We sell breech-mount lenses, slide-on finders and a clip-on exposure meter to photographers who work far from any shop.
We now need a 35 mm single-lens reflex camera body that takes them, 17,000 a year.

1. Lenses: three-lug breech mount, 48 mm throat, 56 mm over the lugs, mount face 42.00 ± 0.05 mm from the film. The lenses hold no shutter. A pin 18.5 mm below the axis must sweep 10 mm or more to charge them, and the body must close their diaphragm before each exposure.
2. Finder: slides in from the rear and locks. Well 42 mm wide; grooves 2.5 mm high, 44.8 mm from floor to floor, lower faces 32.5 mm above the lens axis.
3. Meter: hangs on two lugs 31.5 mm apart at the front of the top, on the photographer's right. It is driven from the speed control by a ring of 76 teeth, module 0.3, with its axis 17.5 mm behind the lugs and 1.5 mm inward of the outer one.
4. Film: 135 cassettes, 36 frames of 24 x 36 mm. Focus on the screen and on the film must agree within 0.1 mm.
5. Shutter: B and hand-held speeds up to 1/1000 s, each within 30 percent. No battery.
6. Winding: one stroke of at most 170 degrees, at most 15 N. If someone forces it at the end of the roll, the film may tear but nothing in the camera may break.
7. Release: at most 4 mm and 7 N. Self-timer of 7 s or more.
8. It must fit our carrying case: 165 x 60 x 100 mm. At most 650 g.
9. The strap may pull upward with 50 N on one side. Tripod thread 1/4-20; flash socket to ISO 519.
10. No fogged film in full sun.
11. Works cost at most 200 euros.

---

**What the brief fixes**

1. **Two optical distances rule the structure.** Mount to film is 42 mm, and the screen must lie as far from the mirror as the film does. Everything between these faces belongs on as few pieces as possible, with an adjustment at the end of each chain.

2. **Load cases.** Normal winding is 15 N at the trigger's tip. For a forced pull I take 25 N; with about 40 mm of arm that is 1,000 N·mm on the wind shaft. The strap gives 50 N on one lug.

**Where things go**

3. **One cast chassis carries film, shutter and gears.** A frame of riveted sheet would put every joint into the 42 mm. The chassis is die-cast aluminium A380 with machined film rails. The front housing screws to four bosses on it through 0.2 mm shims, which are picked to set the register. The outer rails stand 0.2 mm above the inner ones, so the pressure plate leaves a channel for film 0.14 mm thick.

4. **The winding goes under the base.** A knob turning the sprocket directly needs 360 degrees a frame, and the brief allows 170. A lever on top would have to share the photographer's right side with meter, speed dial, release and counter. A trigger 2 mm thick fits below the bottom cover and stays 0.6 mm above a tripod's platform.

**One stroke, two jobs**

5. **Film.** A 45-tooth gear drives 18-tooth pinions on sprocket and spool. 144 degrees give 144 x 45/18 = 360 degrees, which is eight perforations of 4.75 mm, or 38 mm. The trigger swings 148 degrees; the extra 4 let pawl and click drop behind their teeth. The spool is driven by friction and slips as the roll grows.

6. **Shutter and lens.** A dog on the same driver turns a 41-tooth gear, and this turns the curtain drum 148 x 41/18 = 337 degrees. The latches drop in by 320, so backlash can't lose a stroke. The dog also draws a slide 10.8 mm to charge the lens. One pawl keeps a half stroke; another bars a second stroke until the shutter has run.

**Exposure without a battery**

7. **Cloth curtains at the film.** The lenses have no shutter. A leaf shutter behind the mount would have to clear an opening nearly as wide as the throat within a fraction of 1 ms. Two curtains 0.15 mm thick need only a moving slit. They run 41 mm (π x 14.7 x 320/360) past the 36 mm gate and overlap it by 2.1 mm above and below.

8. **A wedge sets the speed.** As the first curtain runs, a cam pushes the second latch aside through a sliding wedge. The dial moves the wedge in six clicks: B and 1/60 to 1/1000 s. A geared retard would add 1/30 to 1 s, but also another train to make and adjust. The cost aim rules it out.

9. **The finger lifts the mirror.** A charged spring would give a lighter release, but needs its own cocking, latch and damping; cost decides again. A fork on the release slide turns a lever whose tail is 3 mm from its pivot, so 3 mm of travel gives 60 degrees. The lever ends near its dead centre and holds the mirror up. The rising mirror itself trips the first latch, so the shutter can't run with the mirror down.

10. **Clockwork self-timer.** An air damper would change with dirt and cold. Three 52:8 gear stages give 275:1, so 90 degrees of the key become 69 turns of a star wheel against an anchor.

**Outside**

11. **Thin covers and a strong inside.** Covers are drawn brass, 0.5 mm thick, which keeps weight down. They carry no strap load: the stainless lugs are riveted through ears of the chassis. At an ear's hole, 50 N x 5.5 mm on 3.5 mm³ gives about 80 MPa, half the casting's yield.

**How it is made at 17,000 a year**

- Chassis, housing, mirror box and finder rail: die-cast, with 0.6 to 2 degrees of draft on the cored and moulded faces; machined where they locate something.
- Covers: blanked, drawn, then pierced, so holes stay round.
- Levers, latches and pawls: stamped from one thickness each. Latches, pawls and the timer's steel levers are hardened where edges rub; close-fitting bores are reamed.
- Drum, spool, dial and mount ring: turned, and milled where they have slots, gaps or flutes. The long shafts are cut from bar and ground.
- Gears: mostly hobbed; the cocking gear, with its slot and lobe, is stamped. Wind gear and film pinions are then hardened to about 45 HRC; so must be the drum pinion, which has the same press fit. Their bores and the drum pinion's are honed to size, as the pinions' press fits leave only 0.005 mm between least and most.
- Curtains, seals and leatherette: cut with steel-rule dies.
- Bought: mirror, screen with condenser, flash insert, dowels, screws, E-clips, wave and disc springs.

**Order of assembly**

1. Chassis with strap lugs, sprocket, spool, drum, rollers and curtains.
2. Wind shaft group, cocking gear, and bridge with its pawls.
3. Trip cam, speed link, latches, brake and flash contacts on the upper deck.
4. Mirror box with mirror and shimmed screen; set the mirror stop; then release slide, button, charging slide and diaphragm lever.
5. Front housing with mount and timer; set register.
6. Back, bottom cover, lock key and trigger.
7. Top covers, rewind parts, finder rail and dial; last the leatherette over the housing's screws and on the timer's hub.

**Check against the brief**

1. Lens: nominal register 42.00 mm, set by shims on each camera; to be tested. Three lugs, 56 mm over them: met. Throat: 48 mm in the mount ring and in the housing's opening behind it: met. An opening of 47.4 mm, which leaves room for the usual 3 mm screw heads, would miss by 0.6 mm; the mount screws therefore have 2.6 mm heads, which stay 0.15 mm clear of the opening. Charging sweep 10.8 mm, with 10 needed, 18.5 mm below the axis: met. Diaphragm: missed. I estimate that its lever has made only seven tenths of its swing at the shot. Its pivot must move toward the release slide until the arm there is two thirds as long, to give the full swing by then; room for the overtravel, clear of the picture's light, has to be worked out.
2. Finder: well 42 mm wide; grooves 2.5 mm high, 44.8 mm from floor to floor, 32.5 mm above the axis; sprung lock pin: met.
3. Meter: lugs 31.5 mm apart; ring of 76 teeth, module 0.3, its axis 17.5 mm behind them and 1.5 mm inward: met.
4. Film: 24 x 36 mm gate and cassette chamber 25.4 mm wide: met. The take-up chamber takes a roll of 10.5 mm radius. About 1.6 m of film wound tight makes √(6.15² + 1,600 x 0.14/π) = 10.4 mm, so a full roll must be tried; if it rubs, the chamber's end wall must move out. Focus: equal by design, set with the screen shim and an eccentric mirror stop; to be tested.
5. Shutter: to be tested. Estimates are 20, 9.4, 4.4, 2.2 and 1.2 ms, so all five run 10 to 20 percent long. B, which the rising release slide ends, is to be tested too. No battery: met.
6. Stroke 148 of 170 degrees: met. Force: about 10 N estimated, to be tested. Forced winding: to be tested. 25 N puts 1,000 x 18/45 = 400 N·mm on the sprocket's pinion, and 400 / 3.6 = 111 N on its tooth. The tooth sees 111 / (1.3 x 0.4 x 0.31) = 690 MPa, past the yield of soft C45; wind gear and film pinions are therefore hardened to about 45 HRC, and yield above 1,000. The film pinions are pressed on with 0.010 to 0.015 mm. The least grips with 268 MPa and holds 0.12 x 268 x π x 3 x 1.3 x 1.5 = 590 N·mm; the most loads the bore to about 920 MPa, and 0.03 mm would overload it. The sprocket's cross pin takes 400 / (2 x 2) = 100 N at each end, 0.5 mm outside the shaft. That bends it with 100 x 0.5 / 0.098 = 510 MPa, too much for a soft pin, so it's a hardened one.
7. Release travel 3 of 4 mm: met. Force: 4.2 to 5.7 N estimated, without the diaphragm lever's shorter arm. That raises the diaphragm's share by half, for which 7 - 5.7 = 1.3 N is left; to be tested. Timer: 8 to 9 s estimated, to be tested.
8. 150 x 51 x 91 mm in 165 x 60 x 100, and 565 of 650 g: met.
9. Strap: met by the working above. Tripod thread: met. Flash socket: fitted; its timing is to be tested.
10. Light: to be tested. The back's foam is squeezed only from 1 to 0.7 mm.
11. Cost: not costed; pieces and assembly must be added up against the 200 euros before release. The finger-lifted mirror, the missing retard, and stamped and cast parts serve it.

**Trade-offs I accept, and points still open**

- There are no speeds from 1/30 to 1 s.
- The timer has little torque to spare: about 52 N·mm against 43 needed, both estimates. It pulls the same release slide, so the diaphragm lever's shorter arm takes part of the rest; whether the timer still runs through must be checked. Its spring and the trigger's return spring work at about 0.7 of their wire's strength; their fatigue life must be worked out.
- The anchor's swing is small against its play; a test must show that it doesn't skip.
- Some press seats are short (the timer sector and two pinions), and the flash pin's press is light. Their grip has to be set against their loads.
- The blade that steps the counter meets it at a steep angle; whether it can jam is to be tested.
- The cable-release socket has no thread, the trigger's tip doesn't fold, the timer key has no spring to hold it flat, and the film reminder doesn't turn.

To the buyer: the change to the diaphragm lever isn't yet in the model that follows. It holds up the model's release, because your lenses must stop down in time.

design.py (build123d, millimetres) builds the pieces and their assembly, and ends with product, the parts list, where each made piece names the folder of its shop programs. Its other words: bodies: what moves as one, the first standing still; joins: how the copies of a body hold; joints: a tree, each at 0 in the pose drawn; holds_by: the pair that keeps a setting, or hand, or load; stops: copies that meet at the end of a range; loops: pins that close a linkage; couples: gears, screws, belts and cables; followers: pushed along until they touch; springs: their two ends; cables: drawn only; order: each copy with the way it comes from, and how far; show: about six seconds of the product at work; along: threaded on before the wire is fixed; pushed: stays until it is moved on; slings: cloth or cord fast to two bodies; bends: pressed aside as the other moves; in_place: wound, tied or threaded where it sits; yearly: how many are made in a year; spec: the ratings, loads, sizes and flows of such a product; turn: leaves its place by turning. Part 1 of 4:

FILE: design.py
"""Mechanical 35 mm single-lens reflex body with a base trigger, without lens and prism."""
from collections import namedtuple
from functools import cache
from math import acos, asin, atan2, cos, degrees, dist, hypot, pi, radians, sin, sqrt, tan

from build123d import *


CUT, KEEP = Mode.SUBTRACT, Mode.INTERSECT
UP, DOWN, FRONT, REAR, EAST, WEST = (0, 0, 1), (0, 0, -1), (0, -1, 0), (0, 1, 0), (1, 0, 0), (-1, 0, 0)


def polar(r, angle, at=(0, 0)):
    return at[0] + r * cos(radians(angle)), at[1] + r * sin(radians(angle))


def heading(a, b):
    return degrees(atan2(b[1] - a[1], b[0] - a[0]))


def meet(a, b, reach):
    """The point at that reach from both a and b, to the right of the way from a to b."""
    return polar(reach, heading(a, b) - degrees(acos(dist(a, b) / 2 / reach)), a)


def local(at, angle, points):
    return [polar(v, angle + 90, polar(u, angle, at)) for u, v in points]


def mesh(a, teeth_a, turn_a, b, teeth_b):
    """The turn at which gear b meshes with gear a."""
    return heading(b, a) + ((heading(a, b) - turn_a) * teeth_a + 180) / teeth_b


# Body
LEFT, RIGHT, DEPTH = -82.5, 63, 35
CORNER_X, CORNER_Y, CORNER_R = 7.5, 10, 2.5
BASE, SKIRT, BAND, TOP = 2.8, 9, 62, 78  # heights of the covers' edges
HIDE_LOW, HIDE_HIGH, HIDE, RECESS = 12, 55, 0.5, 0.6  # leatherette
HUB_HIDE = 0.2  # thinner on the timer's hub, over the pins of its key
SHEET, EDGE_R, SEAM = 0.5, 1.3, 0.1  # covers
AXIS, MOUNT, FILM, THROAT = 40, -14, 28, 48  # breech mount, 42 mm register
GATE_W, GATE_H, PERFORATIONS = 36, 24, 28.2  # 135 film
FLOOR, LOW_FLOOR, DECK = 16.5, 11.9, 63.5
DRAFT, RIB_DRAFT, CORE_DRAFT = 1.5, 1, 0.6
WING_LEFT, WING_RIGHT, WING_BACK, SEAT = -65, 46, 2, 3
SHIM = 0.2  # shims are picked at assembly to set register and finder focus
FACE, HOUSING_W, HOUSING_LOW, HOUSING_BACK = -10.5, 61.4, 6.8, -8.5
WELL, CHEEK, WELL_FLOOR, RAIL_LOW, RAIL_TOP = 21, 25.2, 65, 78.8, 82.5
GROOVE, GROOVE_X = (72.5, 75), WELL + 1.4  # for the finder's flanges
LAP, LAND = 1.5, 2.1  # the chassis steps in under the back, and further under its seal
SLOPE = degrees(atan2(CORNER_Y, CORNER_X))
LUG_Z, LUG_SHANK, LUG_GRIP, LUG_HEAD, LUG_PAD = 66.3, 3.9, 3.2, (5.2, 0.7), (-2.7, 3.5)
LUGS = [(*polar(4.6, 180 - SLOPE, (LEFT + CORNER_X, 0)), 270 - SLOPE), (*polar(4.6, SLOPE, (RIGHT - CORNER_X, 0)), SLOPE - 90)]
METER_LUGS = (-68.5, -37)
SOCKET = (17.5, 70)  # y, z

# Screws and pins
PITCH = {1.6: 0.35, 2: 0.4, 2.5: 0.45, 3: 0.5, 6.35: 1.27, 10: 1}
SHAFT, PLAY, TIGHT = 3, 0.05, 0.03
PINION_TIGHT = 0.012  # 0.010 to 0.015; more would overload a hardened pinion
RIVET_D, RIVET_HEAD, RIVET_SHOULDER = 1.6, (2.4, 0.5), SHAFT - 0.03  # shank and shoulder are ground, for the idlers
HOUSING_SCREWS = [(x, z) for x in (-60, 36.5) for z in (22, 52)]
MOUNT_SCREWS = [polar(25.45, a, (0, AXIS)) for a in (30, 150, 210, 330)]  # their heads clear the throat
BAFFLE_SCREWS = [(x, 24.5) for x in (-15.5, 15.5)]
RAIL_SCREWS = [(x, y) for x in (-23.1, 23.1) for y in (1, 30)]
BOX_EARS = [(-27.7, 5), (27.7, 5)]
FRAME_SCREWS = [(-12, 27.5), (12, 27.5)]
COVER_SCREWS = [(-70, 66.5), (-50, 66.5)]
BASE_SCREWS = [(-70, 30), (28, 9)]  # the first one's head is level with trigger and tripod socket
BRIDGE_SCREWS = [(-73.3, 15.5), (-37, 5.7), (-53.5, 28)]
TRIPOD, TRIPOD_D, TRIPOD_THREAD = (0, 17.5), 10, 6.35

# Winding: 144 degrees of the trigger turn the sprocket once
MODULE, WIND_TEETH, COCK_TEETH, PINION_TEETH, RATCHET_TEETH = 0.4, 45, 41, 18, 10
STROKE, GEAR_W = 148, 1.3
SPOOL, SPROCKET, DRUM, CASSETTE = (-67, 17.5), (-48.5, 22), (-31.3, 18.15), (47.5, 17.5)
WIND = meet(SPOOL, SPROCKET, MODULE * (WIND_TEETH + PINION_TEETH) / 2)
IDLER_1 = polar(MODULE * (COCK_TEETH + PINION_TEETH) / 2, 5, WIND)
IDLER_2 = meet(DRUM, IDLER_1, MODULE * PINION_TEETH)
BRIDGE_Z, COCK_Z, DRIVER_Z, PAWL_Z, GEAR_Z = 7.9, 9, 10.05, 11.6, 13.4
DRIVER_TURN, DOG_TURN, DOG_R, PAWL_R = 20, -16, 5.6, 7.2
CLICK_TURN, CLICK_Z = 47, 11.85
CLICK = local(WIND, CLICK_TURN, [(5.5, 18)])[0]
DRIVER_R, TOOTH_R, LOBE_R = 8.75, 9.4, 9.7
HOLD_AT, BAR_AT, SHOE_AT, PAWL_POST = 80, 220, 38, (12.4, 30)  # bearings of the three noses round the driver; a pawl's post from its nose
CATCH_POSTS = [polar(PAWL_POST[0], HOLD_AT + PAWL_POST[1], WIND), polar(PAWL_POST[0], BAR_AT - PAWL_POST[1], WIND), (-45.2, 27)]
CATCH_Z, CATCH_T = BRIDGE_Z + 1.05, 2
REWIND_PUSH = FLOOR - GEAR_Z - GEAR_W
STOP_HEAD = 4.5
STOP_SCREWS = [polar(STOP_HEAD / 2, 45, (-20.25, 11.75)), *local(WIND, -STROKE, [(18.4, -5.32 - STOP_HEAD / 2)])]  # the trigger meets their heads
CHARGE, CHARGE_SCREWS, CHARGE_RIVET, CHARGE_Z = 10.8, [(-8, 12.4), (8, 12.4)], (-8, 6.5), 5.9  # the stroke that charges the lens's diaphragm
COUNTER, COUNTER_Z, COUNTER_T, FRAMES, WINDOW = (-37.3, 25.5), 74.4, 0.6, 40, (-41.5, 19)

# Shutter; the dial sets B and 1/60 to 1/1000 s, and there is no retard for longer times
DRUM_D, PULLEY_D, ROLLER_D, CLOTH = 15, 14.7, 4.9, 0.15
ROLLERS = [(24.3, 22.2), (30.05, 22.78)]
LOCK_SCREW, PLUG_FLANGE = (27.5, 14.5), (5.6, 0.6)
PLATE_SEAT = FLOOR - PLUG_FLANGE[1] + 0.15
PULLEYS, DRUM_PIN_R = (20.4, 55.7), 5
LATCH, FIRST_AT, SECOND_AT, FIRST_Z, SECOND_Z = (-38.5, 6.7), 170, 294, 58.9, 54.6
FIRST_CATCH, SECOND_CATCH = 320, 318.5  # the latches drop in here, 17 degrees or more before the stroke ends
CAM_Z, DISC_Z = DECK + 0.05, DECK + 1.1
TRIP_CAM = [(4.65, 43.5), (5.1, 85), (5.1, 145), (5.1, 205), (5.55, 266), (5.55, 285), (5.55, 305), (3.2, 350)]  # radius, degrees run
BRAKE_AT, BRAKE_SWING, BRAKE_Z, BRAKE_TIP, BRAKE_NECK = 125, 11, DISC_Z + 0.6, 0.7, (4.6, 1.4)
BRAKE, FLASH_PIN = polar(10.9, BRAKE_AT, DRUM), polar(3.9, BRAKE_AT + 11)
PIN_HOME = local(DRUM, 0, [FLASH_PIN])[0]
BRAKE_TURN = heading(BRAKE, PIN_HOME) + degrees(asin((BRAKE_TIP + 0.75) / dist(BRAKE, PIN_HOME)))
BRAKE_STOP = local(BRAKE, BRAKE_TURN, [(BRAKE_NECK[0], BRAKE_NECK[1] + 0.75)])[0]
DIAL, THROW, CLICKS, SPEEDS, DETENT = SPOOL, 2, 12, 6, (-51.5, 28)
CLICK_STEP, DIAL_PIN = 360 / CLICKS, (7, 200)
DIAL_SWING = (SPEEDS - 1) * CLICK_STEP
LINK_TURN = heading(DIAL, DRUM) - degrees(asin(6.2 / dist(DIAL, DRUM)))
LINK_PIVOT, LINK_SLIDE = 11, THROW * (1 - cos(radians(CLICK_STEP)))  # as it stands at B
LINK_POST, LINK_TIP = local(DIAL, LINK_TURN, [(LINK_PIVOT, 0), (35.55, -1.95)])
CONTACT, SWITCH, LEAD_Y, FIBRE_T = (-43.6, 18.6), (-66, 4.6), 31, 0.5
RELEASE, TRAVEL, SLIDE_Y, SLIDE_Z = (-49, 11), 3, 5.1, 49.5
TAIL = (-44.5, SLIDE_Y + 1)

# Mirror box
SCREEN_Y, BOX_FRONT, BOX_REAR, BOX_IN = 9.5, -6.6, 24.3, 19.5
SCREEN_Z = AXIS + FILM - SCREEN_Y  # screen and film lie equally far from the mirror
FINDER_W, FINDER_H, MASK_T = 34, 22.4, 0.3
HINGE = (22.6, 55.5)  # y, z
MIRROR_DROP = (HINGE[1] - AXIS - HINGE[0] + SCREEN_Y) / sqrt(2)
CARRIER_DROP = MIRROR_DROP + 1.4
STOP_THROW = 0.4
LIFT_PIN, MIRROR_STOP = local(HINGE, 45, [(-7, -CARRIER_DROP - 1), (STOP_THROW - 24, -CARRIER_DROP - 0.75)])
LEVER, LEVER_SWING, DIAPHRAGM, STOP_PIN = (13, 43.2), 60, (-6, 62.5), (11.5, 21.5)
LEVER_TAIL = polar(3, 150, LEVER)
TRIP, TRIP_PIN, TRIP_TIP, TRIP_SWING = (9, 55.6), (2.6, 53.15), (7.1, 59.1), 27.8
LEVER_X, TRIP_X = -WELL + 0.14, -WELL + 0.08  # on the drafted wall
BAFFLE_Y = -7.85
LOCK_X, LOCK_PIVOT, LOCK_PIN, LOCK_SPRING = 32.4, (17.5, 70.5), (9, 72.6), 6.5

# Self-timer, as seen from the front
TIMER, TIMER_SWING = (-46.5, 32), 90
TIMER_MODULE, TIMER_TEETH, TIMER_PINION, TIMER_SHIFT, STAR_TEETH = 0.3, 52, 8, 0.4, 12
TIMER_T, TIMER_HUB, PINION_HUB, PINION_BORE = 0.6, 2.4, 1.8, 1.05
TRAIN = [TIMER]
for step in (-35, 65, 125):
    TRAIN.append(polar(TIMER_MODULE * (TIMER_TEETH + TIMER_PINION) / 2, step, TRAIN[-1]))
ANCHOR_AT, BANKING_AT = 25, -14
ANCHOR = polar(5.5, ANCHOR_AT, TRAIN[-1])
TIMER_POSTS = [(*TRAIN[1], 6), (*TRAIN[2], 7), (*TRAIN[3], 8), (*ANCHOR, 8.9)]  # x, z, y of the seat
POST_HEADS, POST_LENGTH = (7.95, 8.95, 10.95, 10.05), 5.2
TIMER_ARM, FINGER_AT, FINGER_R = 75, 235, 6.5
TIMER_PEG, TIMER_GROOVE = (6.3, 45), (2.5, 1.5)  # radius and angle; width and depth
HOOK, HOOK_REST, KEY_PIN = (-52, 51.5), polar(9.8, 141, TIMER), (-2.85, -1.2)
CHECK, CHECK_NOSE, CHECK_TAIL, CHECK_TURN = (-41.6, 21.8), (6.65, 258), TIMER[1] - 8, 160

# Back, rewind
BACK_T, BACK_INSET, BACK_R, CURL_R, BACK_LOW = 0.6, 0.8, 2, 0.65, 11.3
HINGE_SET, HINGE_D = 1.1, 1.2
BACK_HINGE = local((LEFT, DEPTH - CORNER_Y), SLOPE, [(HINGE_SET, -BACK_INSET - BACK_T - CURL_R)])[0]
KEY_TOP, KEY_SCREW = 12.6, 13.57  # the screw lies below the floor of the cassette chamber
RING_SCREWS = [polar(9.5, a) for a in (90, 270)]
KNOB_Z, CRANK_TURN, CRANK_PIN, REWIND_PULL = 80.1, -40, (6.3, 84.8), 8.5

# Torsion springs: wire, coil radius, whole turns, the two tips, how far each tip is turned up, degrees wound up as fitted
Torsion = namedtuple("Torsion", "wire radius turns start end start_up end_up preload")
RETURN_SPRING = Torsion(0.5, 3.3, 6, polar(6.2, DOG_TURN - 22.2), polar(5, 100), 0, 1.3, 95)
CATCH_SPRING = Torsion(0.25, 2.4, 1, polar(3.6, 55), polar(3.6, -95), -3, -1.4, 40)
BAR_SPRING = Torsion(0.25, 2.4, 1, polar(3.6, 95), polar(3.6, -55), -1.1, -3.3, 40)
PAWL_SPRING = Torsion(0.2, 1.3, 2, (-0.6, 2.8), (-1.9, -2), -1.9, -1.3, 25)
ROLLER_SPRING = Torsion(0.3, 1.35, 100, polar(1.45, 0), polar(1.45, 90), -2.7, 3.4, 490)
LATCH_SPRING = Torsion(0.3, 1.9, 3, polar(4, 200), polar(4.2, 90), -2.1, -2.1, 40)
MIRROR_SPRING = Torsion(0.3, 1.1, 7, (2.2, 1.3), polar(1.95, -104), -2.2, -3.2, 70)
TIMER_SPRING = Torsion(0.8, 7.1, 2, polar(7.3, TIMER_ARM), polar(7.3, TIMER_ARM - 45), -1.3, 1.6, 55)
HOOK_SPRING = Torsion(0.2, 2.4, 1, (4, 0), (-3.3, 3.9), -1.9, -1.3, 30)
CLUTCH_SPRING = Torsion(0.2, 0.98, 3, (2.05, 0), polar(1, 90), -0.7, 0, 0)

Bore = namedtuple("Bore", "at along d depth kind sink", defaults=("drill", 0))


# Features

def disc(at, d, mode=Mode.ADD):
    with Locations(at):
        Circle(d / 2, mode=mode)


def panel(x0, x1, y0, y1, radius=0, mode=Mode.ADD):
    outline([(x0, y0), (x1, y0), (x1, y1), (x0, y1)], radius, mode)


def outline(points, radius=0, mode=Mode.ADD):
    face = Face(Wire.make_polygon(points))
    add(face.fillet_2d(radius, face.vertices()) if radius else face, mode=mode)


def arm(a, d_a, b, d_b):
    """Two round ends and the web between them."""
    way, lean = heading(a, b), degrees(acos((d_a - d_b) / 2 / dist(a, b)))
    outline([polar(d_a / 2, way + lean, a), polar(d_a / 2, way - lean, a), polar(d_b / 2, way - lean, b), polar(d_b / 2, way + lean, b)])
    disc(a, d_a)
    disc(b, d_b)


def keyed_hole(at, d, flat, room=0.04):
    """A hole that fits a shaft with two flats."""
    with BuildSketch() as hole:
        Circle(d / 2)
        panel(-flat - room / 2, flat + room / 2, -d, d, mode=KEEP)
    add(Pos(at) * hole.sketch, mode=CUT)


def flats(flat, z0, z1):
    for way in (1, -1):
        block(*sorted((way * flat, way * 3)), -3, 3, z0, z1, CUT)


def arc_slot(at, radius, start, angle, width, mode=CUT):
    path = Edge.make_three_point_arc(*(polar(radius, start + k * angle / 2, at) for k in range(3)))
    SlotArc(path, width, mode=mode)


def gear(module, teeth, shift=0):
    """Involute teeth, 20 degrees, the first on x."""
    base, tip, root = (module * r for r in (teeth / 2 * cos(radians(20)), teeth / 2 + 1 + shift, teeth / 2 - 1.25 + shift))
    involute = lambda r: sqrt(max(r * r / base**2 - 1, 0)) - acos(min(base / r, 1))
    half = lambda r: degrees((pi / 2 + 2 * shift * tan(radians(20)) - 0.08) / teeth + involute(module * teeth / 2) - involute(r))
    edges = []
    for k in range(teeth):
        a = 360 * k / teeth
        rise, fall = ([polar(r, a + side * half(r)) for r in (root, (root + tip) / 2, tip)] for side in (-1, 1))
        edges += [Edge.make_three_point_arc(*rise), Edge.make_line(rise[2], fall[2]), Edge.make_three_point_arc(*fall[::-1]),
                  Edge.make_line(fall[0], polar(root, a + 360 / teeth - half(root)))]
    add(Face(Wire(edges)))


def star(teeth, *corners):
    """A wheel whose teeth have these corners: radius, share of the pitch."""
    outline([polar(r, 360 * (k + share) / teeth) for k in range(teeth) for r, share in corners])


def block(x0, x1, y0, y1, z0, z1, mode=Mode.ADD):
    add(Solid.make_box(x1 - x0, y1 - y0, z1 - z0, Plane((x0, y0, z0))), mode=mode)


def slab(sketch, z0, z1, taper=0, mode=Mode.ADD):
    extrude(Pos(0, 0, z0) * sketch, amount=abs(z1 - z0), dir=(0, 0, z1 - z0), taper=taper, mode=mode)


def boss(tip, way, d, length, draft=DRAFT, mode=Mode.ADD):
    """A drafted boss that points that way and is d across at its tip."""
    foot = Vector(tip) - Vector(way) * length
    add(Solid.make_cone(d / 2 + length * tan(radians(draft)), d / 2, length, Plane(foot, z_dir=way)), mode=mode)


def spin(section, plane=Plane.XZ, mode=Mode.ADD):
    """Revolves a section given as (diameter, height)."""
    points = [plane.from_local_coords((d / 2, z)) for d, z in section]
    add(Solid.revolve(Face(Wire.make_polygon(points)), 360, Axis(plane.origin, plane.y_dir)), mode=mode)


def steps(bore, start, *rest):
    """The section of a stepped shaft: each step is (diameter, height at which it ends)."""
    section = [(bore, start)]
    for d, end in rest:
        section += [(d, section[-1][1]), (d, end)]
    return section + [(bore, section[-1][1])]


def drill(bores):
    for b in bores:
        d, depth = (b.d - PITCH[b.d], b.depth + 2 * PITCH[b.d]) if b.kind == "tap" else (b.d, b.depth)
        mouth = [(b.sink, -0.1), (b.sink, 0), (b.d, (b.sink - b.d) / 2)] if b.sink else [(b.d, -0.1)]
        pilot = [(d, b.depth), (d, depth)] if b.kind == "tap" else []
        spin([(0, -0.1), *mouth, (b.d, b.depth), *pilot, (0, depth + 0.3 * d)], along(b.at, b.along), CUT)


def seat(at, way, d, depth):
    """A hole reamed for a dowel pin to be pressed into."""
    return Bore(at, way, d - 0.01, depth, "ream")


def relieved(at, way, depth):
    """An M2 hole whose first pitch is drilled away, so that a shoulder screw goes home."""
    return Bore(at, way, 2.3, PITCH[2]), Bore(tuple(Vector(at) + Vector(way) * PITCH[2]), way, 2, depth - PITCH[2], "tap")


def along(at, way):
    """A plane whose y runs that way."""
    across = Plane(at, z_dir=way)
    return Plane(at, x_dir=across.x_dir, z_dir=-across.y_dir)


def pocket(points, z0, z1, deep, mode=CUT):
    """The room that a core leaves: this plan, z0 to z1 high at y = deep, and opening away from there."""
    ys = [y for _, y in points]
    side = [(-99, y, z + way * abs(y - deep) * tan(radians(CORE_DRAFT))) for z, way, row in ((z0, -1, (min(ys), max(ys))), (z1, 1, (max(ys), min(ys))))
            for y in row]
    prism = Solid.extrude(Face(Wire.make_polygon([(x, y, z0 - 1) for x, y in points])), (0, 0, z1 - z0 + 2))
    add(prism & Solid.extrude(Face(Wire.make_polygon(side)), (198, 0, 0)), mode=mode)


Fold = namedtuple("Fold", "start end angle radius")  # what lies left of the line turns up
Blank = namedtuple("Blank", "flat thickness folds place", defaults=(Plane.XY,))


def stretch(angle, radius, thickness):
    """The length of flat that a bend takes."""
    return radians(abs(angle)) * (radius + thickness * (0.38 if radius <= thickness else 0.43 if radius <= 3 * thickness else 0.5))


def folds_along(x, thickness, legs, half=40):
    """Bends across a strip that runs on from x. Each leg is (straight length, angle, radius); gives the bends and their end."""
    way, folds = 1 if legs[0][0] >= 0 else -1, []
    for straight, angle, radius in legs:
        x += straight + way * stretch(angle, radius, thickness) / 2
        folds.append(Fold((x, way * half), (x, -way * half), angle, radius))
        x += way * stretch(angle, radius, thickness) / 2
    return folds, x


def fold(face, t, folds):
    """The solids of a flat face after its bends."""
    folds = [f for f in folds if face.distance_to(Edge.make_line(f.start, f.end)) < 1e-4]
    if not folds:
        return [Solid.extrude(face, (0, 0, t))]
    (a, b, angle, radius), width = folds[0], stretch(*folds[0][2:], t)
    frame = Plane(polar(width / 2, heading(a, b) - 90, a), x_dir=Vector(b) - Vector(a), z_dir=UP)
    zone = frame * Face(Wire.make_polygon([(0, 0), (dist(a, b), 0), (dist(a, b), width), (0, width)]))
    pivot = Axis(frame.origin + Vector(0, 0, t + radius if angle > 0 else -radius), frame.x_dir)
    near = Edge.make_line(frame.origin, frame.from_local_coords((dist(a, b), 0)))
    solids = [Solid.revolve(Face.extrude(e, (0, 0, t)), abs(angle), pivot if angle > 0 else -pivot) for e in (face & near).edges()]
    for rest in (face - zone).faces():
        turns = rest.distance_to(near) > 1e-4
        solids += [s.translate(-width * frame.y_dir).rotate(pivot, angle) if turns else s for s in fold(rest, t, folds[1:])]
    return solids


def drilled(body, bores):
    with BuildPart() as part:
        add(body)
        drill(bores)
    return part.part


def formed(blank, bores=()):
    return drilled([blank.place * s for s in fold(blank.flat.face(), blank.thickness, blank.folds)], bores)


def turned(section, bores=()):
    with BuildPart() as part:
        spin(section)
        drill(bores)
    return part.part


def coil(s):
    """The legs of a torsion spring, the angle at which its coil starts, the angle that it sweeps, and its pitch."""
    legs = [sqrt(hypot(*tip) ** 2 - s.radius**2) for tip in (s.start, s.end)]
    first = heading((0, 0), s.start) + degrees(atan2(legs[0], s.radius))
    last = heading((0, 0), s.end) - degrees(atan2(legs[1], s.radius))
    return legs, first, (last - first) % 360 + 360 * s.turns, s.wire + 0.02


def torsion(s):
    _, first, sweep, pitch = coil(s)
    high = sweep / 360 * pitch
    with BuildPart() as part:
        spin(steps(2 * s.radius - s.wire, -s.wire * 0.52, (2 * s.radius + s.wire, high + s.wire * 0.52)))
        for angle, tip, z, up in ((first, s.start, 0, s.start_up), (first + sweep, s.end, high, s.end_up)):
            path = Wire.make_polygon([(*polar(s.radius, angle), z), (*tip, z)] + [(*tip, z + up)] * bool(up), close=False)
            with BuildLine() as line:
                FilletPolyline(*[tuple(e @ 0) for e in path.edges()], path @ 1, radius=1.5 * s.wire) if up else add(path)
            add(Solid.sweep(Face(Wire.make_circle(s.wire * 0.49, Plane(path @ 0, z_dir=path % 0))), line.wire()))
    return part.part

@cache
def plan(inset, lean=0):
    """The body's outline from above; lean is the draft of its ends."""
    x0, x1, y0, y1 = LEFT + inset, RIGHT - inset, inset, DEPTH - inset
    dx, dy = CORNER_X - inset * (1 - tan(radians(SLOPE / 2))), CORNER_Y - inset * (1 - tan(radians(45 - SLOPE / 2)))
    with BuildSketch() as sketch:
        outline([(x0 + dx, y0), (x1 - dx, y0), (x1, y0 + dy), (x1 - lean, y1 - dy), (x1 - dx, y1), (x0 + dx, y1), (x0 + lean, y1 - dy), (x0, y0 + dy)],
                max(CORNER_R - inset, 1))
    return sketch.sketch


def shape(points, radius=0, within=None):
    with BuildSketch() as sketch:
        outline(points, radius)
        if within:
            add(within, mode=KEEP)
    return sketch.sketch


def oblong(x0, x1, y0, y1, radius=0):
    return shape([(x0, y0), (x1, y0), (x1, y1), (x0, y1)], radius)


# Castings

RAILS, RAIL_X, RAIL_Z = [(15.5, FILM), (17.55, FILM + 0.2)], 27, 19.2  # for the film, and for the pressure plate
WIND_ROOM = 19.6
HINGE_ROOM = [(-90, 40), (-90, 22.6), (-78.85, 22.6), (-78.65, 40)]

TAKE_UP_ROOM = [(-77.7, 40), (-77.4, 7.2), (-74.1, 2.3), (-68, 2.3), (-65, 6.3), (-60, 7.9), (-53.7, 9.4), (-52.7, 14.7), (-41.1, 14.7),
                (-40.8, 40)]  # takes a roll of 36 exposures
CASSETTE_ROOM = [(34.45, 40), *(polar(12.7, a, CASSETTE) for a in range(180, 361, 15)), (60.27, 24.2), (61.4, 24.2), (61.6, 40)]  # 135 cassette
SHUTTER_BAY = [(-64.3, -2), (-64, 5.2), (-59.7, 6.6), (-52.4, 8.3), (-51.5, 13.4), (-39.7, 13.4), (-39.5, 26.2), (33.3, 26.2), (33.5, 12), (36.5, 7.5),
               (41, 4.2), (41.5, -2)]


def land():
    """The rear faces on which the back's seal lies."""
    length = hypot(CORNER_X, CORNER_Y) - LAND * tan(radians(SLOPE / 2))
    left = local((LEFT, DEPTH - CORNER_Y), SLOPE, [(-12, -LAND), (length, -LAND)])
    return shape(left + [(LEFT + RIGHT - x, y) for x, y in left[::-1]], 1.3)


@cache
def chassis_casting(stock=0):
    """The inside is."""
    fore = [(-90, -5), (70, -5), (70, 20), (0, 20), (0, 26.5), (-90, 26.5)]
    with BuildPart() as chassis:
        slab(plan(LAP, 0.2), SKIRT, DECK)
        slab(oblong(-90, 70, 20, 40) - land(), BACK_LOW + 0.2, DECK, mode=CUT)
        slab(shape(fore, within=plan(RECESS, 0.2)), SKIRT, DECK)
        slab(shape(fore, within=plan(0, 0.2)), SKIRT, BAND)
        slab(oblong(-90, 70, -5, 9) - plan(RECESS, 0.2), HIDE_LOW, HIDE_HIGH, mode=CUT)
        for wing, end, way in ((WING_LEFT, LEFT, -1), (WING_RIGHT, RIGHT, 1)):  # pads under the strap lugs
            slab(shape([(wing, 1), (wing + way * 1.2, -1), (end - way * 7, -1), (end - way * 0.7, 9), (end - way * 2, 9)], 0.4), HIDE_HIGH, BAND)
        forward(oblong(WING_LEFT, WING_RIGHT, 0, 70), WING_BACK + 0.2, -2, -RIB_DRAFT, CUT)
        block(LATCH[0] - 2.8, LATCH[0] + 6.9, 0, 4.1, 55, 70, CUT)
        pocket(SHUTTER_BAY, 18.3, 60, 26.2)
        pocket([(-22.5, -2), (21.6, -2), (21.3, 24.5), (-22.2, 24.5)], 59, 65, 24.5)
        for x, z in HOUSING_SCREWS:
            boss((x, SEAT - stock, z), FRONT, 4.6, 9)
        forward(oblong(21, 34.2, 17, 19.8), 26.5, LOCK_SCREW[1] - 2.2, RIB_DRAFT)  # pad for the rollers' plugs
        pocket(HINGE_ROOM, 18.3, 61.5, 2.3)
        pocket(TAKE_UP_ROOM, 18.3, 61.5, 2.3)
        forward(oblong(LINK_POST[0] - 2.4, LINK_POST[0] + 2.4, 59.9, 62.5), 8.4, LINK_POST[1] + 2.2, RIB_DRAFT)
        pocket(CASSETTE_ROOM, LOW_FLOOR + 1.9, 61.7, 4.7)
        pocket([(-42, FILM - 0.4), (36, FILM - 0.4), (36, 40), (-42, 40)], 18.3, 60, FILM - 0.4)
        for inner, y in RAILS:
            for way in (1, -1):
                forward(oblong(-RAIL_X, RAIL_X, *sorted((AXIS + way * inner, AXIS + way * RAIL_Z))), FILM - 0.4, y + stock, RIB_DRAFT)
        forward(oblong(-GATE_W / 2, GATE_W / 2, AXIS - GATE_H / 2, AXIS + GATE_H / 2), 26, 29, -RIB_DRAFT, CUT)
        slab(plan(3.7), SKIRT, LOW_FLOOR, DRAFT, CUT)
        slab(oblong(-90, 33.5, -5, 40) & plan(3.6), SKIRT, FLOOR, DRAFT, CUT)
        boss((*WIND, FLOOR), UP, WIND_ROOM, FLOOR - SKIRT, mode=CUT)
        slab(oblong(WIND[0] - 5.8, WIND[0] + 5.8, 0, 9), SKIRT, FLOOR, DRAFT, CUT)
        for x, _ in CHARGE_SCREWS:
            slab(oblong(x - 2.3, x + 2.3, 3, 8.4), FLOOR + 0.5, SKIRT, DRAFT)
        slab(oblong(-27, 30, LEAD_Y - 0.75, LEAD_Y + 0.75), DECK - 1, DECK + 1, -DRAFT, CUT)  # for the flash lead
        block(43, 54, 30, 36, 0, 11.5, CUT)  # way in for the back's hook
        for at, d, z in [*((at, 4.4, BRIDGE_Z + 1) for at in BRIDGE_SCREWS), *((at, 4.4, BASE + SHEET) for at in BASE_SCREWS),
                         *((at, 5.2, BASE + SHEET) for at in STOP_SCREWS), (CLICK, 4.4, CLICK_Z + 0.5), (LOCK_SCREW, 4.4, PLATE_SEAT),
                         (TRIPOD, 13.5, BASE + SHEET)]:
            boss((*at, z), DOWN, d, FLOOR + 0.5 - z)
        x, y = BRIDGE_SCREWS[2]
        slab(oblong(x - 2, x + 2, y, DEPTH - 3), FLOOR + 0.5, SKIRT, DRAFT)  # ties this boss to the rear wall
        boss((*TRIPOD, 14), UP, 7.8, 11, mode=CUT)
        for at, d, z in [(DETENT, 4.6, DECK + 1.4), (BRAKE, 8, BRAKE_Z), (CASSETTE, 11.5, TOP - 2), ((LOCK_X + 1.25, LOCK_SPRING), 4.8, DECK + 3.2)]:
            boss((*at, z), UP, d, z - DECK + 0.5)
        for at in local(CASSETTE, 0, RING_SCREWS):
            boss((*at, TOP - SHEET), UP, 3.8, TOP - DECK)
        boss((*CASSETTE, DECK - 0.2), DOWN, 6.6, 14, mode=CUT)
        ears = [local((x, y), turn, [(-LUG_GRIP, -3.6), (-RECESS, -3.6), (-RECESS, 3.6), (-LUG_GRIP, 3.6)]) for x, y, turn in LUGS]
        ears += [[(x - 3, 31), (x + 3, 31), (x + 3, DEPTH - SHEET), (x - 3, DEPTH - SHEET)] for x, _ in COVER_SCREWS]
        for ear in ears:
            slab(shape(ear), DECK, DECK + 6.5, CORE_DRAFT)
        slab(oblong(LOCK_X - 3.55, LOCK_X - 0.05, LOCK_PIVOT[0] - 3, LOCK_PIVOT[0] + 3), DECK, LOCK_PIVOT[1] + 3, CORE_DRAFT)  # for the finder lock
    return chassis.part


CHASSIS_BORES = [
    *[Bore((*at, FLOOR), UP, SHAFT, 2, "ream") for at in (WIND, SPOOL, SPROCKET, DRUM)],
    *[Bore((*at, DECK), DOWN, SHAFT, 3.8, "ream") for at in (SPOOL, SPROCKET, DRUM, LATCH, CONTACT)],
    Bore((*SWITCH, DECK), DOWN, SHAFT, 3.3),
    *[Bore((*at, FLOOR), UP, 5, 3.4, "ream") for at in ROLLERS],
    *[Bore((*at, DECK), DOWN, 2, 3.8, "ream") for at in ROLLERS],
    Bore((*RELEASE, DECK), DOWN, 2.5, 3.8, "ream"),
    Bore((*CASSETTE, TOP - 2), DOWN, 8, 15, "ream"),
    Bore((*CASSETTE, LOW_FLOOR), UP, 4, 2.2, "ream"),
    Bore((*CASSETTE, KEY_SCREW + 0.1), DOWN, 3.9, 1, sink=5.8),
    *[Bore((*at, BASE + SHEET), UP, 2.5, 5.3, "tap") for at in STOP_SCREWS],
    seat((*BACK_HINGE, DECK), DOWN, HINGE_D, 2.2),
    seat((*BACK_HINGE, SKIRT), UP, HINGE_D, 9.5),
    seat((LOCK_X - 3.55, *LOCK_PIVOT), EAST, 2, 3.8),
    Bore((*TRIPOD, BASE + SHEET), UP, TRIPOD_D, 8.3, "tap"),
    Bore((*LOCK_SCREW, PLATE_SEAT), UP, 2, 4.4, "tap"),
    Bore((*CLICK, CLICK_Z + 0.5), UP, 2, 4.2, "tap"),
    *[bore for x, z in CHARGE_SCREWS for bore in relieved((x, WING_BACK + 0.2, z), REAR, 4)],
    *relieved((*LINK_POST, DECK), DOWN, 4.2),
    *relieved((*BRAKE, BRAKE_Z), DOWN, 4),
    seat((*BRAKE_STOP, DECK), DOWN, 1.5, 2.8),
    Bore((*DETENT, DECK + 1.4), DOWN, 2, 5.6, "tap"),
    *[Bore((*at, BRIDGE_Z + 1), UP, 2, 4.5, "tap") for at in BRIDGE_SCREWS],
    *[Bore((*at, BASE + SHEET), UP, 2, 4.5, "tap") for at in BASE_SCREWS],
    *[Bore((*at, DECK), DOWN, 2, 4.3, "tap") for at in BOX_EARS + FRAME_SCREWS],
    *[Bore((*at, TOP - SHEET), DOWN, 1.6, 4.7, "tap") for at in local(CASSETTE, 0, RING_SCREWS)],
    *[Bore((x, SEAT, z), REAR, 2, 5.8 if x < 0 else 4.5, "tap") for x, z in HOUSING_SCREWS],
    *[Bore((x, DEPTH - SHEET, z), FRONT, 2, 4.3, "tap") for x, z in COVER_SCREWS],
    *[Bore((*polar(-RECESS, turn, (x, y)), LUG_Z), (*polar(-1, turn), 0), LUG_SHANK, LUG_GRIP - 0.4) for x, y, turn in LUGS],
]


def make_chassis():
    return drilled(chassis_casting(), CHASSIS_BORES)


def shield(half, low, high, dx, dz, radius):
    """An upright outline with its lower corners cut off."""
    return shape([(dx - half, low), (half - dx, low), (half, low + dz), (half, high), (-half, high), (-half, low + dz)], radius)


def forward(sketch, y0, y1, taper=0, mode=Mode.ADD):
    return extrude(Plane.XZ.offset(-y0) * sketch, amount=abs(y1 - y0), dir=(0, y1 - y0, 0), taper=taper, mode=mode)


def front_panel(gap=0):
    return shield(27.5 - gap, 12.3 + gap, 68.5 - gap, 3.8, 5, 1.2)


CHECK_PIN, CHECK_ANCHOR = local(CHECK, CHECK_TURN, [(x, -y) for x, y in (HOOK_SPRING.start, HOOK_SPRING.end)])


@cache
def housing_casting(stock=0):
    half = HOUSING_W / 2
    with BuildPart() as housing:
        forward(shield(half, HOUSING_LOW, 71.4, 6, 6.5, 2), 0, FACE, 1)
        fillet(housing.faces().sort_by(Axis.Y)[0].edges(), 1.4)
        forward(oblong(0.3 - half, half - 0.3, 68, 74), 0, FACE + 1, 1)
        forward(oblong(-half - 0.3, half + 0.3, 72.6, RAIL_LOW + 0.3, 0.2), 0, -13.5, 1)  # brow
        chamfer(housing.faces().sort_by(Axis.Y)[0].edges().sort_by(Axis.Z)[0], 1.3)
        block(-40, 40, -20, 0, RAIL_LOW - 0.05, 90, CUT)
        block(WING_LEFT + 0.1, WING_RIGHT - 0.1, 0, WING_BACK, SKIRT, BAND)
        for x0, x1 in ((WING_LEFT, -half), (half, WING_RIGHT)):
            block(x0, x1, 0, RECESS, HIDE_LOW, HIDE_HIGH, CUT)
        forward(front_panel(), FACE, FACE + HIDE, mode=CUT)
        forward(shield(half - 1.5, HOUSING_LOW + 1.5, 69, 5.2, 5.7, 1), WING_BACK, HOUSING_BACK, DRAFT, CUT)
        forward(oblong(2 - half, half - 2, 66, 77.2), WING_BACK, -8, DRAFT, CUT)
        forward(oblong(-CHEEK - 0.6, CHEEK + 0.6, 74, 81), WING_BACK, -12, DRAFT, CUT)
        boss((0, HOUSING_BACK + 0.1, AXIS), REAR, THROAT, 3, mode=CUT)
        for x, z, y, d in [*((x, z, SEAT - SHIM + stock, 5.4) for x, z in HOUSING_SCREWS), *((x, z, y + stock, 2.5) for x, z, y in TIMER_POSTS),
                           (*TIMER, 5.15, 7), (*HOOK_REST, 6, 2), (LATCH[0], SLIDE_Z - 0.5, SLIDE_Y - 1.1, 4), (*CHECK, SLIDE_Y, 4.4),
                           (*CHECK_ANCHOR, 6, 2), (*polar(5, BANKING_AT, ANCHOR), 9.9, 2)]:
            boss((x, y, z), REAR, d, y - 1.5)
        x, z = polar(*TIMER_PEG, TIMER)
        boss((x, RECESS + 0.2 - TIMER_GROOVE[1], z), FRONT, TIMER_GROOVE[0] - 0.1, TIMER_GROOVE[1])  # stops the timer's hub
    return housing.part


HOUSING_BORES = [
    *[Bore((x, RECESS, z), REAR, 2.2, 3, sink=4.6) for x, z in HOUSING_SCREWS],
    *[Bore((x, HOUSING_BACK, z), FRONT, 1.7, 2, sink=3.1) for x, z in MOUNT_SCREWS],
    *[Bore((x, y, z), FRONT, 1, POST_LENGTH - head + y, "ream") for (x, z, y), head in zip(TIMER_POSTS, POST_HEADS)],  # the posts bottom
    Bore((CHECK[0], SLIDE_Y, CHECK[1]), FRONT, 2, 2, "ream"),
    Bore((CHECK_ANCHOR[0], 6, CHECK_ANCHOR[1]), FRONT, 0.5, 1.2),
    Bore((0, FACE, 69.3), REAR, 1.2, 0.4),  # index for the lens
    Bore((TIMER[0], RECESS, TIMER[1]), REAR, 4, 5, "ream"),
    Bore((TIMER[0] + TIMER_SPRING.end[0], RECESS, TIMER[1] + TIMER_SPRING.end[1]), REAR, 1.3, 2),
]


def make_front_housing():
    return drilled(housing_casting(), HOUSING_BORES)


def light_path(mode=Mode.ADD):
    return forward(oblong(-BOX_IN, BOX_IN, 27, SCREEN_Z - 1.2, 0.8), BOX_FRONT, BOX_REAR + 1, CORE_DRAFT, mode)


@cache
def mirror_box_casting():
    """Its inside is."""
    with BuildPart() as box:
        slab(oblong(-WELL, WELL, BOX_FRONT - 1, BOX_REAR), DECK, 25.5, CORE_DRAFT)
        slab(oblong(-20.5, 20.5, BOX_FRONT - 1, BOX_FRONT + 2.8), 26, 18.5, CORE_DRAFT)  # apron
        slab(oblong(-CHEEK, CHEEK, BOX_FRONT - 1, DEPTH - LAP), DECK, RAIL_LOW, CORE_DRAFT)
        slab(oblong(-WELL - 0.3, WELL + 0.3, -20, 50), RAIL_LOW + 5, WELL_FLOOR, 0.9, CUT)
        block(-30, 30, -20, BOX_FRONT, 0, 90, CUT)
        for at in BOX_EARS:
            slab(oblong(at[0] - 2.9, at[0] + 2.9, at[1] - 2.4, at[1] + 2.4, 1), DECK, WELL_FLOOR)
        light_path(CUT)
        slab(oblong(-19.4, 19.4, SCREEN_Y - 12.9, SCREEN_Y + 12.9), WELL_FLOOR, SCREEN_Z - SHIM, 1, CUT)
        block(-FINDER_W / 2, FINDER_W / 2, SCREEN_Y - FINDER_H / 2, SCREEN_Y + FINDER_H / 2, 50, 60, CUT)
        for x, z in BAFFLE_SCREWS:
            boss((x, BAFFLE_Y, z), FRONT, 3, 1.5)
    return box.part


MIRROR_BOX_BORES = [
    *[Bore((*at, RAIL_LOW), DOWN, 1.6, 3.1, "tap") for at in RAIL_SCREWS],
    *[Bore((*at, WELL_FLOOR), DOWN, 2.2, 2) for at in BOX_EARS + FRAME_SCREWS],
    *[Bore((x, BAFFLE_Y, z), REAR, 1.6, 4.8, "tap") for x, z in BAFFLE_SCREWS],
    *relieved((DIAPHRAGM[0], BOX_FRONT, DIAPHRAGM[1]), REAR, 4),
    *[Bore((-WELL, *at), EAST, 2, 2.2, "ream") for at in (LEVER, TRIP)],
    seat((-WELL, *HINGE), EAST, 1.5, 2.2),
    seat((WELL, *HINGE), WEST, 1.5, 2.2),
    Bore((WELL, *MIRROR_STOP), WEST, 2.5, 2.2, "ream"),
    Bore((WELL, HINGE[0] - MIRROR_SPRING.start[0], HINGE[1] + MIRROR_SPRING.start[1]), WEST, 0.4, 2.2),
    Bore((CHEEK, LOCK_PIN[0] - 0.34, LOCK_PIN[1] - 0.5), WEST, 3, 4.5),
]
WALL_SLOTS = [(LEVER, dist(LEVER, LIFT_PIN), heading(LEVER, LIFT_PIN), LEVER_SWING, 3),  # centre, radius, start, angle, width
              (TRIP, dist(TRIP, TRIP_PIN), heading(TRIP, TRIP_PIN) - 2.1, 1 - TRIP_SWING, 2)]  # the trip pin rests in the end of this one


def make_mirror_box():
    with BuildPart() as box:
        add(mirror_box_casting())
        block(-GROOVE_X, GROOVE_X, -10, 40, *GROOVE, CUT)
        with BuildSketch(Plane.YZ.offset(-WELL - 1)):
            for slot in WALL_SLOTS:
                arc_slot(*slot, Mode.ADD)
        extrude(amount=3, mode=CUT)
        drill(MIRROR_BOX_BORES)
    return box.part


def rail_casting():
    half = [(31, -14), (31, 5), (26.6, 32.5), (WELL, 32.5), (WELL, -11.8)]
    with BuildPart() as rail:
        slab(shape(half + [(-x, y) for x, y in half[::-1]], 0.3), RAIL_LOW, RAIL_TOP, 2)
        slab(shape([(30, -13), (30, 4.9), (25.5, 33), (-25.5, 33), (-30, 4.9), (-30, -13)]), RAIL_TOP, RAIL_LOW, -40, KEEP)
    return rail.part


RAIL_BORES = [Bore((*at, RAIL_TOP), DOWN, 1.8, 4, sink=3.4) for at in RAIL_SCREWS]


def make_finder_rail():
    return drilled(rail_casting(), RAIL_BORES)


# Covers

def pan(inset, face, rim):
    """The form of a drawn cover, from its closed face to its rim."""
    with BuildPart() as form:
        slab(plan(inset), face + (inset if rim > face else -inset), rim)
        fillet(form.faces().sort_by(Axis.Z)[0 if rim > face else -1].edges(), EDGE_R - inset)
    return form.part


LEFT_COVER_BORES = [Bore((*at, TOP), DOWN, d, 1) for at, d in ((DIAL, 5.1), (RELEASE, 9.5), (WINDOW, 5.5))]
LEFT_COVER_BORES += [Bore((x, DEPTH, z), FRONT, 2.2, 1) for x, z in COVER_SCREWS]
RIGHT_COVER_BORES = [Bore((*CASSETTE, TOP), DOWN, 6.4, 1), Bore((RIGHT, *SOCKET), WEST, 8, 1)]
RIGHT_COVER_BORES += [Bore((*at, TOP), DOWN, 1.8, 1) for at in local(CASSETTE, 0, RING_SCREWS)]
BOTTOM_COVER_BORES = [Bore((*at, BASE), UP, d, 1) for at, d in ((WIND, 5.4), (SPROCKET, 3.3), (TRIPOD, TRIPOD_D + 0.2), (CASSETTE, 19.6))]
BOTTOM_COVER_BORES += [Bore((*at, BASE), UP, d, 1) for row, d in ((STOP_SCREWS, 2.7), (BASE_SCREWS, 2.2)) for at in row]
LOCK_NOTCH, TENON = (LOCK_X - 0.15, LOCK_X + 2.65, 72.2), (2.6, 65, 68)
COVER_END = CHEEK + 0.1

THUMB_SLOT = (COUNTER[0] - 6.2, COUNTER[0] + 6.2), (COUNTER_Z - 0.3, COUNTER_Z + COUNTER_T + 0.3)  # for the counter's rim


def dial_slot():
    """Its ends stop the speed dial."""
    with BuildSketch() as slot:
        arc_slot(DIAL, *DIAL_PIN, DIAL_SWING, 1.6, Mode.ADD)
    return slot.sketch

def top_cover(x0, x1, lug, bores):
    with BuildPart() as cover:
        add(pan(0, TOP, BAND + SEAM))
        add(pan(SHEET, TOP, BAND), mode=CUT)
        block(x0, x1, -1, 40, 0, 90, KEEP)
        block(x0, x1, 27, 40, 0, DECK, CUT)  # clears the back
        block(0, 70, 20, 40, 0, DECK, CUT)
        block(lug[0] - 4, lug[0] + 4, lug[1] - 1.65, lug[1] + 1.95, 0, LUG_Z + LUG_PAD[1] + 0.2, CUT)
        drill(bores)
    return cover.part


def make_left_cover():
    with BuildPart() as cover:
        add(top_cover(-90, -COVER_END, LUGS[0], LEFT_COVER_BORES))
        for x in METER_LUGS:
            block(x - TENON[0] / 2, x + TENON[0] / 2, -1, 1, *TENON[1:], CUT)
        block(*THUMB_SLOT[0], DEPTH - 1, DEPTH + 1, *THUMB_SLOT[1], CUT)
        slab(dial_slot(), TOP - 1, TOP + 1, mode=CUT)
    return cover.part


def make_right_cover():
    with BuildPart() as cover:
        add(top_cover(COVER_END, 70, LUGS[1], RIGHT_COVER_BORES))
        block(*LOCK_NOTCH[:2], -1, 1, BAND, LOCK_NOTCH[2], CUT)
    return cover.part


def make_bottom_cover():
    with BuildPart() as cover:
        add(pan(0, BASE, SKIRT - SEAM))
        add(pan(SHEET, BASE, SKIRT), mode=CUT)
        drill(BOTTOM_COVER_BORES)
    return cover.part


def corner(inset):
    """How far the body's long faces end from its ends, and how long its corner faces are, at that inset."""
    return CORNER_X + inset * tan(radians(SLOPE / 2)), hypot(CORNER_X, CORNER_Y) - inset * (tan(radians(SLOPE / 2)) + tan(radians(45 - SLOPE / 2)))


def rear_bends(inset, radius, t):
    """A sheet along the rear face that turns onto both corners: its bends, where the flat goes on from them, and the corner's length left."""
    end, length = corner(inset)
    lost = radius * tan(radians(SLOPE / 2))
    (left,), x0 = folds_along(0, t, [(LEFT + end + lost, SLOPE, radius)], 70)
    (right,), x1 = folds_along(0, t, [(RIGHT - end - lost, SLOPE, radius)], 70)
    return [left, right], x0, x1, length - lost


def back_blank():
    """."""
    inset, low, high = BACK_INSET + BACK_T, BACK_LOW, DECK - 0.3
    folds, x0, x1, length = rear_bends(inset, BACK_R, BACK_T)
    to_curl = length + inset * tan(radians(45 - SLOPE / 2)) - HINGE_SET
    curl, start = folds_along(x0, BACK_T, [(-to_curl, 280, CURL_R)], 70)
    lip, end = folds_along(x1, BACK_T, [(length - BACK_R * tan(radians(45 - SLOPE / 2)), 90 - SLOPE, BACK_R)], 70)
    bend = stretch(90, BACK_T, BACK_T)
    tab = low - bend - 0.3
    with BuildSketch() as flat:
        panel(x0 - to_curl + 3.6, end + 3.3, low, high)
        panel(start - 0.1, x0, 18.6, 61.4)
        outline([(48.8, low), (48.8, tab - 8.9), (47.3, tab - 8.9), (45, tab - 9.6), (44.6, tab - 11.4), (52.5, tab - 11.4), (52.5, low)])
    hook = Fold((54, tab + bend / 2), (44, tab + bend / 2), 90, BACK_T)
    return Blank(flat.sketch, BACK_T, [*folds, *curl, *lip, hook], Plane.XZ.offset(BACK_INSET - DEPTH))


def make_back():
    return formed(back_blank())


RIB_Z, RIB_X = (AXIS - 12.5, AXIS + 12.5), (-69, 49.5)


def back_rib_blank():
    """Two of these hat sections, welded in, close the back against twisting."""
    t, angle, crown, foot, rise = 0.4, 60, 4, 2.7, 2
    slope = (rise - 3 * t * (1 - cos(radians(angle)))) / sin(radians(angle))
    (upper, end), (lower, _) = (folds_along(0, t, [(way * crown / 2, angle, t), (way * slope, -angle, t)], 70) for way in (1, -1))
    return Blank(oblong(-end - foot, end + foot, *RIB_X, 0.5), t, lower + upper,
                 Plane((0, DEPTH - BACK_INSET - BACK_T - rise - t, 0), x_dir=UP, z_dir=REAR))


def make_back_rib():
    return formed(back_rib_blank())


SEAL_T = 1


def back_seal_blank():
    """A foam frame inside the back, squeezed to 0.7 on the chassis."""
    inset = BACK_INSET + BACK_T
    folds, x0, x1, length = rear_bends(inset + SEAL_T, BACK_R - SEAL_T, SEAL_T)
    low, high = BACK_LOW + 0.3, DECK - 0.4
    frame = oblong(x0 - length + 4.1, x1 + length - 0.3, low, high) - oblong(x0 + 3, x1 - 3, low + 4, high - 3)
    return Blank(frame, SEAL_T, folds, Plane.XZ.offset(inset - DEPTH))


def make_back_seal():
    return formed(back_seal_blank())


def back_leatherette_blank():
    """."""
    folds, x0, x1, length = rear_bends(BACK_INSET, BACK_R + BACK_T, HIDE)
    return Blank(oblong(x0 - length + 5, x1 + length - 1.5, HIDE_LOW + 0.5, BAND, 0.5), HIDE, folds, Plane.XZ.offset(BACK_INSET - HIDE - DEPTH))


def make_back_leatherette():
    return formed(back_leatherette_blank())


def leatherette_blank(way):
    radius, (end, length) = CORNER_R - RECESS, corner(RECESS)
    lost = radius * tan(radians(SLOPE / 2))
    folds, x = folds_along(0, HIDE, [((RIGHT if way > 0 else LEFT) - way * (end + lost), -SLOPE, radius)], 70)
    with BuildSketch() as flat:
        panel(way * (HOUSING_W / 2 + 0.1), x + way * (length - lost - 1.6), HIDE_LOW + 0.1, HIDE_HIGH - 0.1, 0.5)
        if way < 0:
            disc(TIMER, 18.8, CUT)
    return Blank(flat.sketch, HIDE, folds, Plane.XZ.offset(-RECESS))


def make_left_leatherette():
    return formed(leatherette_blank(-1))


def make_right_leatherette():
    return formed(leatherette_blank(1))


def mount_leatherette(x0, x1, z0, z1):
    with BuildPart() as hide:
        with BuildSketch():
            add(front_panel(0.1))
            disc((0, AXIS), MOUNT_NECK + 0.2, CUT)
            panel(x0, x1, z0, z1, mode=KEEP)
        extrude(amount=HIDE)
    return hide.part


def make_mount_leatherette():
    return mount_leatherette(-30, 30, AXIS + 7, 70)


def make_left_corner_leatherette():
    return mount_leatherette(-30, -9, 0, AXIS - 9)


def make_right_corner_leatherette():
    return mount_leatherette(9, 30, 0, AXIS - 9)


def washer(d, bore, thickness):
    return turned(steps(bore, 0, (d, thickness)))


def make_timer_leatherette():
    return washer(HUB_RECESS - 0.2, 0, HUB_HIDE)


def make_pressure_plate():
    """."""
    with BuildPart() as plate:
        slab(oblong(-RAIL_X, RAIL_X, -RAIL_Z, RAIL_Z, 2), 0, 0.8)
    return plate.part


def pressure_spring_blank():
    """A bow from the back to the pressure plate."""
    t, radius, angle = 0.15, 2, 15
    rise = DEPTH - BACK_INSET - BACK_T - FILM - 1 - t
    slope = (rise - (2 * radius + t) * (1 - cos(radians(angle)))) / sin(radians(angle))
    (right, end), (left, _) = (folds_along(0, t, [(way * 4, angle, radius), (way * slope, -angle, radius)]) for way in (1, -1))
    return Blank(oblong(-end - 3, end + 3, -5, 5, 1), t, left + right)


def make_pressure_spring():
    return formed(pressure_spring_blank())


def lock_key_casting():
    """Its pin turns in behind the back's hook."""
    with BuildPart() as key:
        spin([(0, 0), (21, 0), (22, 0.6), (22, BASE), (6.6, BASE), (6.2, LOW_FLOOR - 0.5), (3.9, LOW_FLOOR - 0.5), (3.9, KEY_TOP), (0, KEY_TOP)])
        boss((0, 7.9, 11.2), UP, 2.4, 9)
        block(-5, 5, -0.9, 0.9, 0, 1.3, CUT)  # coin slot
    return key.part


LOCK_KEY_BORES = [Bore((0, 0, KEY_TOP), DOWN, 2.5, 7.8, "tap", 3.66)]


def make_lock_key():
    return drilled(lock_key_casting(), LOCK_KEY_BORES)


def make_tripod_socket():
    """1/4-20 UNC inside, M10 x 1 outside."""
    section = [(0, 0), (15, 0), (16, 0.5), (16, BASE), (8.4, BASE), (8.4, BASE + 1.7), (TRIPOD_D, BASE + 1.7), (TRIPOD_D, 10), (0, 10)]
    return turned(section, [Bore((0, 0, 0), UP, TRIPOD_THREAD, 10, "tap"), *TRIPOD_BORES])


TRIPOD_BORES = [Bore((0, y, 0), UP, 1.5, 1.6) for y in (-5.8, 5.8)]


def strap_lug(*tail):
    with BuildPart() as lug:
        with BuildSketch(Plane.XZ):
            arm((0.6, 0), 7.8, (3.5, 0), 6.8)
            panel(-9, 0.3, -9, 9, mode=CUT)
            disc((3.6, 0), 3.2, CUT)
        extrude(amount=1.3, both=True)
        fillet([e for e in lug.edges() if abs(e.center().Y) > 1.2 and e.center().X > 0.7], 0.6)
        block(0.05, 0.8, -2.4, 2.4, BAND - LUG_Z + 0.05, 4.1)
        block(-RECESS, 0.1, -LUG_SHANK / 2, LUG_SHANK / 2, *LUG_PAD)
        spin(steps(0, *tail, (LUG_SHANK - PLAY, 0.2)), along((0, 0, 0), EAST))
    return lug.part


def make_strap_lug():
    """Its pad bears on the chassis's ear, and its shank is riveted over inside."""
    return strap_lug(-LUG_GRIP - LUG_HEAD[1], (LUG_HEAD[0], -LUG_GRIP))


def make_meter_lug():
    with BuildPart() as lug:
        with BuildSketch():
            panel(-2.3, 0, BAND + 0.05, 70, 0.3)
            panel(-1, 1.3, TENON[1] + 0.05, TENON[2] - 0.05)
        extrude(amount=2.5)
    return lug.part


FINDER_LOCK_BORES = [Bore((*LOCK_PIVOT, 2.5), DOWN, 2.05, 3, "ream"), seat((*LOCK_PIN, 2.5), DOWN, 1.5, 3)]


def make_finder_lock():
    """Pressed down, it takes its pin out of the finder's groove."""
    spring, (y, z) = DECK + SHORT_SPRING[2], LOCK_PIVOT
    with BuildPart() as lever:
        with BuildSketch():
            outline([(-3.4, BAND + 0.1), (-1.3, BAND + 0.1), (-0.9, spring), (11, spring), (y - 3, z - 3), (y + 3, z - 3), (y + 3, z + 3), (11, 75), (6, 75),
                     (3, 72), (-3.4, 72)], 0.6)
        extrude(amount=2.5)
        drill(FINDER_LOCK_BORES)
    return lever.part


def make_flash_socket():
    """A bayonet shell round the coaxial contact."""
    return turned([(6, -2), (7.95, -2), (7.95, 0), (10.4, 0), (10.4, 1.4), (9.6, 1.4), (9.6, 2.2), (11, 2.2), (11, 3.2), (10.4, 3.5), (6, 3.5)])


CONTACT_Z, CONTACT_T, LEAF_T, LEAF_GAP, TAG = 5.8, 0.2, 0.15, 0.3, (3.6, 160)
CONTACT_BORE = Bore((0, 0, CONTACT_Z), DOWN, 2, 5, "tap")


def make_contact_block():
    """."""
    return turned(steps(0, -3, (SHAFT - PLAY, 0), (4.4, CONTACT_Z)), [CONTACT_BORE])
